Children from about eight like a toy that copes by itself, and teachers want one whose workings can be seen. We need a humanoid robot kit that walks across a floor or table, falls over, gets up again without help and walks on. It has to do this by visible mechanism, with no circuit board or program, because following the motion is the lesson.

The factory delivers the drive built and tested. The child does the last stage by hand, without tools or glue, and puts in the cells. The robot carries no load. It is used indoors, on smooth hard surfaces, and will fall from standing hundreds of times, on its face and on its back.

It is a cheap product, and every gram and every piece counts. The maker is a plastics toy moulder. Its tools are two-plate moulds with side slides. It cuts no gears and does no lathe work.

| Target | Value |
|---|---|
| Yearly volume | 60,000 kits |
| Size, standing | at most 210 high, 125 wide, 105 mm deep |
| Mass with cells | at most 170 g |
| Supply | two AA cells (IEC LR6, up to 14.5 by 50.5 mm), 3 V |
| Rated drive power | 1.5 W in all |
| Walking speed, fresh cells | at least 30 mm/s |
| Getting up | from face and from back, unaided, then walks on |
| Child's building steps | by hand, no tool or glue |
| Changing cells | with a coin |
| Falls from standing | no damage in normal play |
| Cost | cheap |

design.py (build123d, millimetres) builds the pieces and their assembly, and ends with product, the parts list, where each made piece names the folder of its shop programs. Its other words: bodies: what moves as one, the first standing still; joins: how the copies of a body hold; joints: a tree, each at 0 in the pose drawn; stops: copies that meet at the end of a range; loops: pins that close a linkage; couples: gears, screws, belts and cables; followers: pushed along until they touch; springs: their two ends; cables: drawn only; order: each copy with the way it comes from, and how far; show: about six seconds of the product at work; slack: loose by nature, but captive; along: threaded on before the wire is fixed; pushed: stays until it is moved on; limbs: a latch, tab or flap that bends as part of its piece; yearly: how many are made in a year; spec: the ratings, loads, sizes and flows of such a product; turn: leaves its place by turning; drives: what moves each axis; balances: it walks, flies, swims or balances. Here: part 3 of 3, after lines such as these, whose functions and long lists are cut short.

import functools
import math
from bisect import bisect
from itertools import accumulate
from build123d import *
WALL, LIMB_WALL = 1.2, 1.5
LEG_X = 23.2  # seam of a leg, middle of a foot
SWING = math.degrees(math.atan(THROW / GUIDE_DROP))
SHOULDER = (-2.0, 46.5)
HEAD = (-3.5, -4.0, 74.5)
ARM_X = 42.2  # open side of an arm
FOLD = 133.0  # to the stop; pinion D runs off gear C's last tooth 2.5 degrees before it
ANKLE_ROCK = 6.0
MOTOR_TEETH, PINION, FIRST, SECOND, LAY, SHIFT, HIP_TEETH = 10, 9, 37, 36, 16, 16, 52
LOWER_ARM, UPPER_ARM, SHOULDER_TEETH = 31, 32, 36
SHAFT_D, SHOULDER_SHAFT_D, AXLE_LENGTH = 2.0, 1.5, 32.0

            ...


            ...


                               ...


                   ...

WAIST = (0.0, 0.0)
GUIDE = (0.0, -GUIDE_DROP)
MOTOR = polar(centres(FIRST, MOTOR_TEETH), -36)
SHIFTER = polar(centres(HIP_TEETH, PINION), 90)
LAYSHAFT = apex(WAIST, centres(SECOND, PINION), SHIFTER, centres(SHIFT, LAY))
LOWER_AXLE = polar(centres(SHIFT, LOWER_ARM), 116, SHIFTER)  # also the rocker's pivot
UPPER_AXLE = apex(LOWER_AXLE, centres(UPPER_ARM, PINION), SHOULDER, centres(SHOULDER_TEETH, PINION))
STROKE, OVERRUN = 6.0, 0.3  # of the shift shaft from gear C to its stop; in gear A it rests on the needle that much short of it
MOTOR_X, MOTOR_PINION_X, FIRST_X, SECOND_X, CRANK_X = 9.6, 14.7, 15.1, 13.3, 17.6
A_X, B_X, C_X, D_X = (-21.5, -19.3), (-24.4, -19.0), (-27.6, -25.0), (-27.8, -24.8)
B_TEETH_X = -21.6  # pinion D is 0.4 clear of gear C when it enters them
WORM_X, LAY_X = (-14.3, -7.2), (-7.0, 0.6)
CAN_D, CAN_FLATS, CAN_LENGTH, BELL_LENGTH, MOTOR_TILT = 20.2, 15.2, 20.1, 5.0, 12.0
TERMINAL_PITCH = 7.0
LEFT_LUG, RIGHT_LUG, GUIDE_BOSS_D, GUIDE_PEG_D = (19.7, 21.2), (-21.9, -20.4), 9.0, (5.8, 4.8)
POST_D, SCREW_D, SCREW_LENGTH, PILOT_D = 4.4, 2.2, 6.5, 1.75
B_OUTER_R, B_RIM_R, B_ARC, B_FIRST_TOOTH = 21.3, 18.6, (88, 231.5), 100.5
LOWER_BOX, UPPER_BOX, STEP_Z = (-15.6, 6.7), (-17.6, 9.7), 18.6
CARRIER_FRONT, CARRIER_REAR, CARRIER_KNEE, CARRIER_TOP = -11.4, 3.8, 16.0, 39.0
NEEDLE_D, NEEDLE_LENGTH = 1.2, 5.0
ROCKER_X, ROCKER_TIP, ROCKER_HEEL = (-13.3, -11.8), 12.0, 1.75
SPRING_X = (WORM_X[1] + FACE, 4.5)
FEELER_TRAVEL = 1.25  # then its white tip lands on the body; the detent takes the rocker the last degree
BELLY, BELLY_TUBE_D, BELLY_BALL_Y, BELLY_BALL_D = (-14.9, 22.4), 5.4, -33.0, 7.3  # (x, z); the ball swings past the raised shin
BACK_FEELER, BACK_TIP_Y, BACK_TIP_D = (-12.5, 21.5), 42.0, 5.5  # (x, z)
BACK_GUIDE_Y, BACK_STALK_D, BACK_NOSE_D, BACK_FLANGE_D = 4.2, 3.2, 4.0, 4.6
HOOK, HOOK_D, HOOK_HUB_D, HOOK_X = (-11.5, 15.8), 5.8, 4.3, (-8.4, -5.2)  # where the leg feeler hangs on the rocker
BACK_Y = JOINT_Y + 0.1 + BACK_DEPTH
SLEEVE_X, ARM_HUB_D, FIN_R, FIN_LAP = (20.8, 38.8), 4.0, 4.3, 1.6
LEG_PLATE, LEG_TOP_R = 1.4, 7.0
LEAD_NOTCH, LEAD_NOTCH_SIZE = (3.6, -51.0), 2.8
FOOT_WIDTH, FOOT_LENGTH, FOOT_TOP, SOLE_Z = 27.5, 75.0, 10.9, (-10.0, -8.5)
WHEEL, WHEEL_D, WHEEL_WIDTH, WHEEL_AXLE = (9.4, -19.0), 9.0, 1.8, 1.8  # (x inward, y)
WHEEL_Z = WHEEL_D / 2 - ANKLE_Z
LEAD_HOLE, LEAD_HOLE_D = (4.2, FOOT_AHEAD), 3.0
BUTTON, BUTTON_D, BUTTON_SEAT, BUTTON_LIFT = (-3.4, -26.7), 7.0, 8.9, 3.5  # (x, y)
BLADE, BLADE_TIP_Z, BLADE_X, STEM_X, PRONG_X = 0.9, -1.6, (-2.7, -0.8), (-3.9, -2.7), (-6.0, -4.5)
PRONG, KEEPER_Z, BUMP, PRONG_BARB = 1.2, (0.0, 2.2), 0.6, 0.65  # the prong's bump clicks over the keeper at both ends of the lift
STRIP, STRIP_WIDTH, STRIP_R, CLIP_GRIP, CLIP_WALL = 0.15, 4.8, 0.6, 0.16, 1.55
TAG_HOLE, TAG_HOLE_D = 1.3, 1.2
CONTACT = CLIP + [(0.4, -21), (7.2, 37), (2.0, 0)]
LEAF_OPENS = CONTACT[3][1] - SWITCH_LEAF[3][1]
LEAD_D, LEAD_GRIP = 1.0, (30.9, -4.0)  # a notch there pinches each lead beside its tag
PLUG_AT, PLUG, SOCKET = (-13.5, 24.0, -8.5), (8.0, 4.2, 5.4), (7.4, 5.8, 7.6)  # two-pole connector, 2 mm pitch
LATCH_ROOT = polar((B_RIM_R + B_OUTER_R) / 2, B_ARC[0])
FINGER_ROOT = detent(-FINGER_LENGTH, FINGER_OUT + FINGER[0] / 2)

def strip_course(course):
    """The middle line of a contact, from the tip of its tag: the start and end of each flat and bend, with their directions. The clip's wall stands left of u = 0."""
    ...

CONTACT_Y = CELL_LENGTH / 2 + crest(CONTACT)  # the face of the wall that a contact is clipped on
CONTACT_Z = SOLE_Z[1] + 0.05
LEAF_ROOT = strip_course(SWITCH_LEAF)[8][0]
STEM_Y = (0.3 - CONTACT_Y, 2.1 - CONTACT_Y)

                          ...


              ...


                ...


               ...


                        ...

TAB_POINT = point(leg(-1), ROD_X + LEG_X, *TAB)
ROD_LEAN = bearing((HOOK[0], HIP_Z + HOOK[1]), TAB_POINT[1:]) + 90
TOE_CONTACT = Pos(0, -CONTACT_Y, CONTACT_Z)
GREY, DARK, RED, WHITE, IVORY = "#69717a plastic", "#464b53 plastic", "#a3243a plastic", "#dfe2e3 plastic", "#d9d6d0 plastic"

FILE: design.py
MADE = {
    ("ABS", GREY): ["Head dome", "Head base"],
    ("acetal (POM)", GREY): ["Switch button"],
    ("ABS", DARK): ["Torso carrier", "Left arm", "Right arm", "Left leg outer", "Left leg inner", "Right leg outer", "Right leg inner"],
    ("ABS", WHITE): ["Chest", "Back", "Left foot", "Right foot", "Left sole", "Right sole", "Belly tip", "Back tip"],
    ("ABS", RED): ["Hip frame"],
    ("acetal (POM)", RED): ["Gear A", "Gear B", "Gear C", "Left crank", "Push pin", "Needle rocker", "Belly feeler", "Back feeler", "Leg feeler", "Second wheel"],
    ("acetal (POM)", IVORY): ["Motor pinion", "Lay pinion", "Lower arm wheel", "Shoulder gear"],
    ("PA6", IVORY): ["First wheel", "Shift wheel", "Pinion D", "Upper arm wheel"],
    ("acetal (POM)", DARK): ["Fin sleeve", "Arm collar"],
    ("TPU", "black plastic"): ["Sole wheel"],
    ("cold-heading steel C10C", "nickel"): ["Crank shaft", "Layshaft", "Shift shaft"],
    ("bolt steel 23MnB4", "nickel"): ["Shoulder shaft"],
    ("stainless spring steel 301", "nickel"): ["Cell contact", "Switch leaf"],
    ("spring steel", "steel"): ["Shift spring"],
}
# The fast winding is there to rock the robot hard enough to lift its feet, which has to be tested
MOTOR_NAME, CONNECTOR_NAME = "DC motor 130 frame, 3 V 16000 rpm 1.5 W", "two-pole wire-to-wire connector, 2 mm pitch, 2 A"
PIECES = {name: {"folder": name.lower().replace(" ", "_"), "material": material, "finish": finish} for (material, finish), names in MADE.items() for name in names}
PIECES["Back"]["inside"] = "#a0937c plastic"
PIECES["Cell contact"]["flexible"] = PIECES["Switch leaf"]["flexible"] = True
PIECES.update({
    "Motor can": {"bought": MOTOR_NAME, "material": "steel", "finish": "zinc steel", "grams": 14},
    "Motor end bell": {"bought": MOTOR_NAME, "material": "PA6", "finish": IVORY, "grams": 2},
    "Motor shaft": {"bought": MOTOR_NAME, "material": "steel", "finish": "steel", "grams": 0.7},
    "Axle": {"bought": f"ISO2338 {SHAFT_D:g}x{AXLE_LENGTH:g}"},
    "Needle": {"bought": f"ISO2338 {NEEDLE_D:g}x{NEEDLE_LENGTH:g}"},
    "Sector screw": {"bought": f"TAPPING {SCREW_D:g}x{SCREW_LENGTH:g}"},
    "Cell": {"bought": "CELL AA", "grams": 23},
    "Connector socket": {"bought": CONNECTOR_NAME, "material": "PA6", "finish": "white plastic", "grams": 0.4},
    "Connector plug": {"bought": CONNECTOR_NAME, "material": "PA6", "finish": "white plastic", "grams": 0.2},
})

X, Y, Z = [1, 0, 0], [0, 1, 0], [0, 0, 1]
SIDES = {"left": 1, "right": -1}
ARM_PLAY = 360 - math.degrees(math.asin(WALL / 2 / (ARM_HUB_D / 2 + 0.3)) + math.asin(1.5 * WALL / (ARM_HUB_D / 2 + 0.3)))
SHIFT_TURNS = HIP_TEETH / PINION  # of pinion D for one of the waist or the cranks
FIRST_TURNS = SHIFT_TURNS * SHIFT / LAY * SECOND / PINION
FOLD_RATIO = (FIRST_TURNS + 1) * FIRST / MOTOR_TEETH  # the first wheel is carried round with the torso as well
MOTOR_RATED, MOTOR_STALL, MOTOR_RPM, EFFICIENCY = 0.0009, 0.0035, 12000, 0.65  # N m, N m, under load, of four meshes


def hinge(name, on, moves, at, **more): return {"name": name, "type": "hinge", "on": on, "moves": moves, "at": at, "axis": X, **more}
def slide(name, on, moves, at, axis, travel, **more): return {"name": name, "type": "slide", "on": on, "moves": moves, "at": at, "axis": axis, "range": [0, travel], **more}
def gears(follows, drive, ratio, *between): return {"follows": follows, "drive": drive, "ratio": ratio, "between": list(between)}
def stop(joint, at, *between): return {"joint": joint, "at": at, "between": list(between)}
def put(way, travel, *copies): return {"put": list(copies), "from": way, "travel": travel}
def minus(way): return [-v for v in way]
def at_hip(x, at=WAIST): return point(hip(x, at), 0, 0, 0)
def wheel_at(way): return point(shoe(way), -way * WHEEL[0], WHEEL[1], WHEEL_Z)
def backward(course): return [[body, at, minus(way)] for body, at, way in course[::-1]]
def lead(colour, course): return {"d": LEAD_D, "finish": f"{colour} plastic", "through": course}


def carried(body, place, *steps):
    """Points and directions of a lead in a piece's coordinates, as they lie in the assembly."""
    return [[body, point(place, *at), [round(b - a, 3) for a, b in zip(point(place, 0, 0, 0), point(place, *way))]] for at, way in steps]


def out_of_leg(name, end):
    """From the tag of the toe (end -1) or heel contact (1) through the gripping notch, along the cell, up through the foot's top and out of the cuff's notch."""
    s = SIDES[name]
    tip, way = strip_course(CONTACT)[0][:2]
    u, v = polar(TAG_HOLE, way, tip)
    in_foot = [((0, end * (CONTACT_Y - u + LEAD_D / 2), CONTACT_Z + v), (s, 0, 0)), ((s * 4.3, end * LEAD_GRIP[0], LEAD_GRIP[1]), (s, 0, 0)),
               ((s * 9, end * 25, -3.5), (0, -end, 0.1)), ((s * 8, LEAD_HOLE[1] + end * 7, 1.5), (-s * 0.2, -end, 0.5)), ((s * LEAD_HOLE[0], LEAD_HOLE[1] + end * 0.65, 9.3), (-s * 0.15, 0, 1))]
    x = -s * (1.4 + end * 0.6)
    in_leg = [((x + s * 2, -1.6, -59), (-s * 0.5, 0, 1)), ((x, *LEAD_NOTCH), (0, 0.6, 0.8))]
    return carried(f"{name} foot", shoe(s), *in_foot) + carried(f"{name} leg", leg(s), *in_leg)


def on_frame(*steps): return carried("frame", hip(), *steps)
def at_connector(x, z, way): return carried("connector", hip(PLUG_AT[0], PLUG_AT[1:]), ((x, 0, z), way))


def motor_lead(way, *loop):
    tab = polar(way * TERMINAL_PITCH / 2, 90 - MOTOR_TILT, polar(CAN_FLATS / 2 + 0.8, -MOTOR_TILT, MOTOR))
    return on_frame(((MOTOR_X - CAN_LENGTH - 1.3, *tab), (1, 0.1, -0.5)), *loop) + at_connector(SOCKET[0] / 2 + PLUG[0] - 3.4, -way, minus(X))


def into_socket(way): return at_connector(-SOCKET[0] / 2 - 4, way, X)


# The link lead takes a turn round the boss of the right guide pin, which holds it against a tug
ROUND_GUIDE = [((RIGHT_LUG[1] + LEAD_D, *polar((GUIDE_PEG_D[0] + LEAD_D) / 2 + 0.05, a, GUIDE)), (0, *polar(1, a + 90))) for a in (90, 180, 270)]


def foot_steps(name, n, contacts):
    side_name, s = name.capitalize(), SIDES[name]
    return [{"group": f"{name} sole", "steps": [{"put": [f"{side_name} sole-1"]}, put(minus(Z), 10, f"Sole wheel-{n}")]},
            {"group": f"{name} foot", "steps": [{"put": [f"{side_name} foot-1"]}, put(minus(Z), 20, *contacts), put(minus(Z), 25, f"Cell-{n}"),
                                                {**put(minus(Z), 15, f"@{name} sole"), "turn": {"at": point(shoe(s), 0, FOOT_LENGTH / 2, SOLE_Z[1]), "axis": X, "angle": 14}},
                                                *[put(Z, 20, "Switch button-1")] * (s > 0)]},
            {"group": f"{name} leg", "steps": [{"put": [f"@{name} foot"]}, put([s, 0, 0], 35, f"{side_name} leg outer-1"), put([-s, 0, 0], 35, f"{side_name} leg inner-1")]}]


product = {
    "name": "Tumbling robot toy kit",
    "yearly": 60000,
    "pieces": PIECES,
    "balances": True,
    "bodies": {
        "frame": ["Hip frame-1", "Motor can-1", "Motor end bell-1", "Gear B-1", "Gear C-1", "Sector screw-1", "Sector screw-2", "Push pin-2", "Push pin-3"],
        "connector": ["Connector socket-1", "Connector plug-1"],
        "rotor": ["Motor shaft-1", "Motor pinion-1"],
        "cranks": ["Crank shaft-1", "Gear A-1", "Left crank-1", "Push pin-1"],
        "torso": ["Torso carrier-1", "Axle-1", "Axle-2", "Shift spring-1", "Chest-1", "Back-1", "Head base-1", "Head dome-1"],
        "first wheel": ["First wheel-1"], "second wheel": ["Second wheel-1", "Layshaft-1", "Lay pinion-1"],
        "shifter": ["Shift shaft-1", "Pinion D-1", "Shift wheel-1"],
        "rocker": ["Needle rocker-1", "Needle-1"],
        "belly feeler": ["Belly feeler-1", "Belly tip-1"], "back feeler": ["Back feeler-1", "Back tip-1"], "leg feeler": ["Leg feeler-1"],
        "lower arm wheel": ["Lower arm wheel-1"], "upper arm wheel": ["Upper arm wheel-1"],
        "shoulder": ["Shoulder shaft-1", "Shoulder gear-1", "Fin sleeve-1", "Fin sleeve-2", "Arm collar-1", "Arm collar-2"],
        "left arm": ["Left arm-1"], "right arm": ["Right arm-1"],
        "left leg": ["Left leg outer-1", "Left leg inner-1"], "right leg": ["Right leg outer-1", "Right leg inner-1"],
        "left foot": ["Left foot-1", "Left sole-1", "Cell-1", "Cell contact-1", "Switch leaf-1"],
        "right foot": ["Right foot-1", "Right sole-1", "Cell-2", "Cell contact-2", "Cell contact-3"],
        "left wheel": ["Sole wheel-1"], "right wheel": ["Sole wheel-2"], "button": ["Switch button-1"],
    },
    "joins": [
        *[[a, b, "press"] for a, b in [
            ("Motor pinion-1", "Motor shaft-1"), ("Gear A-1", "Crank shaft-1"), ("Left crank-1", "Crank shaft-1"), ("Push pin-1", "Left crank-1"),
            ("Push pin-2", "Hip frame-1"), ("Push pin-3", "Hip frame-1"), ("Second wheel-1", "Layshaft-1"), ("Lay pinion-1", "Layshaft-1"),
            ("Axle-1", "Torso carrier-1"), ("Axle-2", "Torso carrier-1"),
            ("Pinion D-1", "Shift shaft-1"), ("Shift wheel-1", "Shift shaft-1"), ("Needle-1", "Needle rocker-1"),
            ("Belly tip-1", "Belly feeler-1"), ("Back tip-1", "Back feeler-1"), ("Back-1", "Chest-1"), ("Back-1", "Torso carrier-1"),
            ("Head base-1", "Chest-1"), ("Head dome-1", "Head base-1"), ("Shoulder gear-1", "Shoulder shaft-1"),
            ("Fin sleeve-1", "Shoulder shaft-1"), ("Fin sleeve-2", "Shoulder shaft-1"), ("Arm collar-1", "Shoulder shaft-1"), ("Arm collar-2", "Shoulder shaft-1"),
            ("Left leg inner-1", "Left leg outer-1"), ("Right leg inner-1", "Right leg outer-1")]],
        *[[a, b, "snap"] for a, b in [("Motor can-1", "Hip frame-1"), ("Motor end bell-1", "Hip frame-1"), ("Chest-1", "Axle-1"), ("Chest-1", "Axle-2"),
                                      ("Shoulder shaft-1", "Chest-1"), ("Left sole-1", "Left foot-1"), ("Right sole-1", "Right foot-1"),
                                      ("Leg feeler-1", "Needle rocker-1"), ("Switch button-1", "Left foot-1"), ("Sole wheel-1", "Left sole-1"), ("Sole wheel-2", "Right sole-1")]],
        *[[a, b, "clamp"] for a, b in [("Cell contact-1", "Left foot-1"), ("Switch leaf-1", "Left foot-1"), ("Cell contact-2", "Right foot-1"), ("Cell contact-3", "Right foot-1")]],
    ],

    "joints": [
        hinge("waist", "frame", "torso", at_hip(HEAD[0]), range=[0, FOLD], holds_by=["Gear B-1", "Torso carrier-1"]),
        hinge("cranks", "frame", "cranks", at_hip(0)),
        hinge("motor", "frame", "rotor", at_hip(MOTOR_X, MOTOR)),
        hinge("first wheel", "torso", "first wheel", at_hip(FIRST_X)),
        hinge("second wheel", "torso", "second wheel", at_hip(LOWER_BOX[1], LAYSHAFT)),
        {"name": "shift", "type": "turn-slide", "on": "torso", "moves": "shifter", "at": at_hip(WORM_X[1], SHIFTER), "axis": X,
         "range": {"slide": [0, STROKE], "turn": [0, FOLD * SHIFT_TURNS]}},  # the turns of one fold; the shaft really turns without end
        # The needle can also tip into the worm's groove at any earlier place of the stroke, and then screws the shaft home
        hinge("needle", "torso", "rocker", at_hip(ROCKER_X[1], LOWER_AXLE), range=[0, ROCKER_TIP], after={"shift.slide": STROKE}, holds_by=["Needle rocker-1", "Axle-2"]),
        slide("belly feeler", "torso", "belly feeler", at_hip(BELLY[0], (CARRIER_FRONT, BELLY[1])), Y, FEELER_TRAVEL, holds_by="load"),
        slide("back feeler", "torso", "back feeler", at_hip(BACK_FEELER[0], ((BACK_GUIDE_Y + BACK_Y) / 2, BACK_FEELER[1])), minus(Y), FEELER_TRAVEL, holds_by="load"),
        hinge("leg feeler", "rocker", "leg feeler", at_hip(sum(HOOK_X) / 2, HOOK)),
        hinge("lower arm wheel", "torso", "lower arm wheel", at_hip(0, LOWER_AXLE)),
        hinge("upper arm wheel", "torso", "upper arm wheel", at_hip(0, UPPER_AXLE)),
        hinge("shoulder", "torso", "shoulder", at_hip(HEAD[0], SHOULDER)),
        *[joint for name, s in SIDES.items() for joint in (
            hinge(f"{name} arm", "shoulder", f"{name} arm", at_hip(s * (ARM_X + 2), SHOULDER), range=[-round(ARM_PLAY), 0], holds_by="load"),
            hinge(f"{name} hip", "cranks", f"{name} leg", point(leg(s), s * LEG_PLATE / 2, 0, 0)),
            hinge(f"{name} ankle", f"{name} leg", f"{name} foot", point(ankle(s), 0, 0, 0), range=sorted((-s * (ANKLE_ROCK + SWING), s * (ANKLE_ROCK - SWING))), holds_by="load"),
            hinge(f"{name} sole wheel", f"{name} foot", f"{name} wheel", wheel_at(s)))],  # a sole wheel rolls forward only
        slide("switch", "left foot", "button", point(shoe(1), sum(STEM_X) / 2, sum(STEM_Y) / 2, BUTTON_SEAT - 1), Z, BUTTON_LIFT, holds_by=["Switch button-1", "Left foot-1"]),
        {"name": "connector", "type": "ball", "on": "frame", "moves": "connector", "at": at_hip(PLUG_AT[0], PLUG_AT[1:]), "axis": X, "slack": True},  # no joint: it hangs on its leads
    ],
    "loops": [
        *[{"between": [f"{name} leg", "frame"], "type": "slot", "at": at_hip(s * (LEG_X + LEG_PLATE / 2), GUIDE), "axis": X, "along": [0, s * sin(SWING), cos(SWING)]} for name, s in SIDES.items()],
    ],
    "limbs": [{"name": "switch leaf", "of": "Switch leaf-1", "box": [[-STRIP_WIDTH, -0.1, LEAF_ROOT[1]], [STRIP_WIDTH, 5, 20]],
               "at": point(shoe(1) * TOE_CONTACT, 0, *LEAF_ROOT), "axis": X, "range": [LEAF_OPENS, 0]},
              {"name": "detent", "of": "Needle rocker-1", "box": [[ROCKER_X[0] - 1, -1.1, 9.2], [ROCKER_X[1], 10, 20]],
               "at": point(hip(ROCKER_X[0], LOWER_AXLE), 0, *FINGER_ROOT), "axis": X, "range": [0, 5.5]},
              {"name": "waist latch", "of": "Gear B-1", "box": [[LATCH_ROOT[0] + 0.2, 8, 0], [15, B_OUTER_R, B_X[1] - B_X[0] + 1]],
               "at": at_hip(B_TEETH_X, LATCH_ROOT), "axis": X, "range": [0, 4.5]},
              {"name": "switch prong", "of": "Switch button-1", "box": [[PRONG_X[0] - 1, -30, -8], [PRONG_X[1] + 0.2, -24, BUTTON_SEAT - 0.1]],
               "at": point(shoe(1), PRONG_X[0], STEM_Y[0] + PRONG / 2, BUTTON_SEAT), "axis": X, "range": [0, 3.3]}],
    "followers": [{"joint": "leg feeler", "between": ["Leg feeler-1", "Right leg inner-1"], "pushed": True},
                  {"joint": "switch leaf", "between": ["Switch leaf-1", "Switch button-1"], "toward": -1},
                  {"joint": "detent", "between": ["detent", "Axle-2"], "toward": -1},
                  {"joint": "waist latch", "between": ["waist latch", "Torso carrier-1"], "toward": -1},
                  {"joint": "switch prong", "between": ["switch prong", "Left foot-1"], "toward": -1}],
    # The one motor turns pinion D, and the shift shaft chooses its work. As drawn, at gear C, it folds the waist and drives the shoulder.
    # Slid in, it leaves both, turns the cranks by gear A and straightens the waist on gear B's inside teeth, at 70 to 9.
    # The meshes with A and C never act together, the ratios to the motor are those of folding, and the mesh with B has no entry
    "couples": [
        gears("shift.turn", "cranks", -SHIFT_TURNS, "Pinion D-1", "Gear A-1"),
        gears("shift.turn", "waist", SHIFT_TURNS, "Pinion D-1", "Gear C-1"),
        gears("second wheel", "shift.turn", -SHIFT / LAY, "Lay pinion-1", "Shift wheel-1"),
        gears("first wheel", "second wheel", -SECOND / PINION, "First wheel-1", "Second wheel-1"),
        gears("motor", "waist", -FOLD_RATIO, "Motor pinion-1", "First wheel-1"),
        gears("lower arm wheel", "shift.turn", -SHIFT / LOWER_ARM, "Lower arm wheel-1", "Shift wheel-1"),
        gears("upper arm wheel", "lower arm wheel", -PINION / UPPER_ARM, "Upper arm wheel-1", "Lower arm wheel-1"),
        gears("shoulder", "upper arm wheel", -PINION / SHOULDER_TEETH, "Shoulder gear-1", "Upper arm wheel-1"),
    ],
    # The same motor drives the cranks and the shoulder; it is listed once
    "drives": [{"joint": "waist", "by": ["Motor can-1", "Motor shaft-1"], "rated": round(MOTOR_RATED * FOLD_RATIO * EFFICIENCY, 2),
                "peak": round(MOTOR_STALL * FOLD_RATIO * EFFICIENCY, 2), "speed": round(6 * MOTOR_RPM / FOLD_RATIO), "brake": False}],
    "stops": [
        stop("waist", 0, "Torso carrier-1", "Hip frame-1"), stop("waist", FOLD, "Torso carrier-1", "Hip frame-1"),
        stop("shift.slide", 0, "Shift wheel-1", "Torso carrier-1"), stop("shift.slide", STROKE, "Pinion D-1", "Torso carrier-1"),
        stop("needle", 0, "Needle rocker-1", "Torso carrier-1"), stop("needle", ROCKER_TIP, "Needle rocker-1", "Torso carrier-1"),
        stop("belly feeler", 0, "Belly feeler-1", "Torso carrier-1"), stop("belly feeler", FEELER_TRAVEL, "Belly tip-1", "Torso carrier-1"),
        stop("back feeler", 0, "Back feeler-1", "Back-1"), stop("back feeler", FEELER_TRAVEL, "Back tip-1", "Back-1"),
        stop("left arm", 0, "Left arm-1", "Fin sleeve-1"), stop("right arm", 0, "Right arm-1", "Fin sleeve-2"),
        stop("switch", 0, "Switch button-1", "Left foot-1"), stop("switch", BUTTON_LIFT, "switch prong", "Left foot-1"),
    ],
    "springs": [{"copy": "Shift spring-1", "from": ["shifter", at_hip(SPRING_X[0], SHIFTER)], "to": ["torso", at_hip(SPRING_X[1], SHIFTER)]}],
    # One rail: two LR6 cells in series, 3 V, 0.5 A running and 2 A stalled, on 26 AWG leads. There is no board, fuse, brake or encoder; the feelers are mechanical.
    # Left cell's plus - switch leaf - lead - connector - motor - connector - lead - right cell's minus; a link lead joins the right plus to the left minus.
    # The leads are soldered to the contacts and the motor's tabs, and threaded through feet and cuffs before soles and legs are shut.
    "cables": [
        lead("red", out_of_leg("left", -1) + on_frame(((8, 15, -34), (-1, 0.3, 0.4)), ((-11, 19, -30), (-1, 0.2, 0.2)), ((-19.5, 22, -22), (-0.6, 0.4, 1)),
                                                      ((-25.5, 24, -12.5), Z)) + into_socket(1)),
        lead("red", out_of_leg("left", 1) + on_frame(((6, 12, -41.5), (-1, 0.2, 0.4)), ((-13, 11, -31), (-1, -0.4, 0.6)), *ROUND_GUIDE, ((-20.5, 13, -39), (0, 0.3, -1)))
             + backward(out_of_leg("right", -1))),
        lead("red", out_of_leg("right", 1) + on_frame(((-19, 20, -33), (0.2, 0.4, 1)), ((-14, 25, -16), (0.7, 0.2, 0.7)), ((-9.5, 26.5, -20), (0, 0, -1)),
                                                      ((-16, 27, -24), minus(X)), ((-24.7, 25.5, -13.5), (-0.1, -0.2, 1))) + into_socket(-1)),
        lead("red", motor_lead(-1, ((-2.5, 20.5, -19.5), X), ((3.5, 23, -13.5), Z))),
        lead("black", motor_lead(1, ((-4, 19, -15.5), (1, 0, -0.2)), ((-0.5, 22, -12.8), (0, 0.5, 1)))),
    ],
    "order": [
        *foot_steps("left", 1, ["Cell contact-1", "Switch leaf-1"]), *foot_steps("right", 2, ["Cell contact-2", "Cell contact-3"]),
        {"group": "motor", "steps": [{"put": ["Motor can-1", "Motor end bell-1", "Motor shaft-1"]}, put(X, 10, "Motor pinion-1")]},
        {"group": "rocker", "steps": [{"put": ["Needle rocker-1"]}, put(Y, 10, "Needle-1")]},
        {"group": "shift wheel", "steps": [{"put": ["Shift wheel-1"]}, put(X, 10, "Shift spring-1")]},
        {"group": "shift shaft", "steps": [{"put": ["Shift shaft-1"]}, put(minus(X), 10, "Pinion D-1")]},
        {"group": "layshaft", "steps": [{"put": ["Layshaft-1"]}, put(X, 12, "Second wheel-1")]},
        {"group": "carrier", "steps": [
            {"put": ["Torso carrier-1"]}, put(Y, 45, "Belly feeler-1"), put(Y, 35, "@rocker"), put(Y, 25, "Lower arm wheel-1"), put(X, 35, "Axle-1"),
            {"put": ["@shift wheel"], "path": [[0, *polar(2, bearing(LOWER_AXLE, SHIFTER))], [0, 25, 0]]}, put(minus(X), 35, "@shift shaft"),
            put([0, *polar(1, bearing(LOWER_AXLE, UPPER_AXLE))], 25, "Upper arm wheel-1"), put(X, 35, "Axle-2"),
            put([0, *polar(1, bearing(SHIFTER, LAYSHAFT))], 15, "Lay pinion-1"), put(X, 35, "@layshaft")]},
        {"group": "crank shaft", "steps": [{"put": ["Crank shaft-1"]}, put(minus(X), 10, "Gear A-1")]},
        {"group": "arms", "steps": [
            {"put": ["Shoulder shaft-1"]}, put(X, 55, "Shoulder gear-1"), put(X, 40, "Fin sleeve-1"), put(minus(X), 40, "Fin sleeve-2"),
            put(X, 20, "Left arm-1"), put(minus(X), 20, "Right arm-1"), put(X, 10, "Arm collar-1"), put(minus(X), 10, "Arm collar-2")]},
        {"group": "back", "steps": [{"put": ["Back-1"]}, put(minus(Y), 60, "Back feeler-1"), put(Y, 30, "Back tip-1")]},
        {"group": "head", "steps": [{"put": ["Head base-1"]}, put(Z, 20, "Head dome-1")]},
        {"put": ["Hip frame-1"]}, put(Y, 30, "@motor"), put([0, -0.3, 1], 25, "@carrier"), put(minus(X), 55, "@crank shaft"), put(X, 15, "First wheel-1"), put(X, 10, "Left crank-1"),
        put(minus(X), 35, "@right leg"), put(minus(X), 12, "Push pin-3"),
        {**put([0, *polar(1, 90 + ROD_LEAN + 8)], 30, "Leg feeler-1"), "turn": {"at": TAB_POINT, "axis": X, "angle": 8}},  # through the shin's tab, and swung onto its peg
        put(minus(X), 20, "Gear B-1"), put(minus(X), 15, "Gear C-1"), put(minus(X), 12, "Sector screw-1", "Sector screw-2"),
        put(X, 30, "@left leg"), put(X, 12, "Push pin-1", "Push pin-2"),
        put(minus(Y), 50, "Chest-1"), put(minus(Y), 10, "Belly tip-1"),
        {**put(Y, 45, "@arms"), "turn": {"at": at_hip(0, (SHOULDER[0] + 3, SHOULDER[1] - 10)), "axis": X, "angle": -30}},  # the shoulder gear rolls into mesh
        put(Y, 30, "@back"), put(Z, 15, "@head"),
        put(Y, 10, "Connector socket-1", "Connector plug-1"),  # each half comes on its leads, and the builder pushes them together
    ],
    "show": [
        {"move": {"switch": BUTTON_LIFT}, "seconds": 0.3},
        {"move": {"cranks": -720}, "seconds": 2.0, "steady": True},
        {"move": {"back feeler": FEELER_TRAVEL}, "seconds": 0.2},
        {"move": {"waist": FOLD - 3, "left arm": -65, "right arm": -65, "back feeler": 0}, "seconds": 1.2},
        {"move": {"left arm": -270, "right arm": -270}, "seconds": 1.0},
        {"move": {"waist": 0, "left arm": 0, "right arm": 0}, "seconds": 1.2},
        {"move": {"shift.slide": STROKE}, "seconds": 0.3},
        {"move": {"needle": ROCKER_TIP}, "seconds": 0.2},
    ],
    "spec": {"size": [110, 91, 190], "grams": 150, "volts": 3, "watts": 1.5,
             "loads": [{"joint": "waist", "newton_metres": 0.1}, {"joint": "cranks", "newton_metres": 0.05}, {"joint": "shoulder", "newton_metres": 0.05}]},  # estimates, for lifting its own weight
}
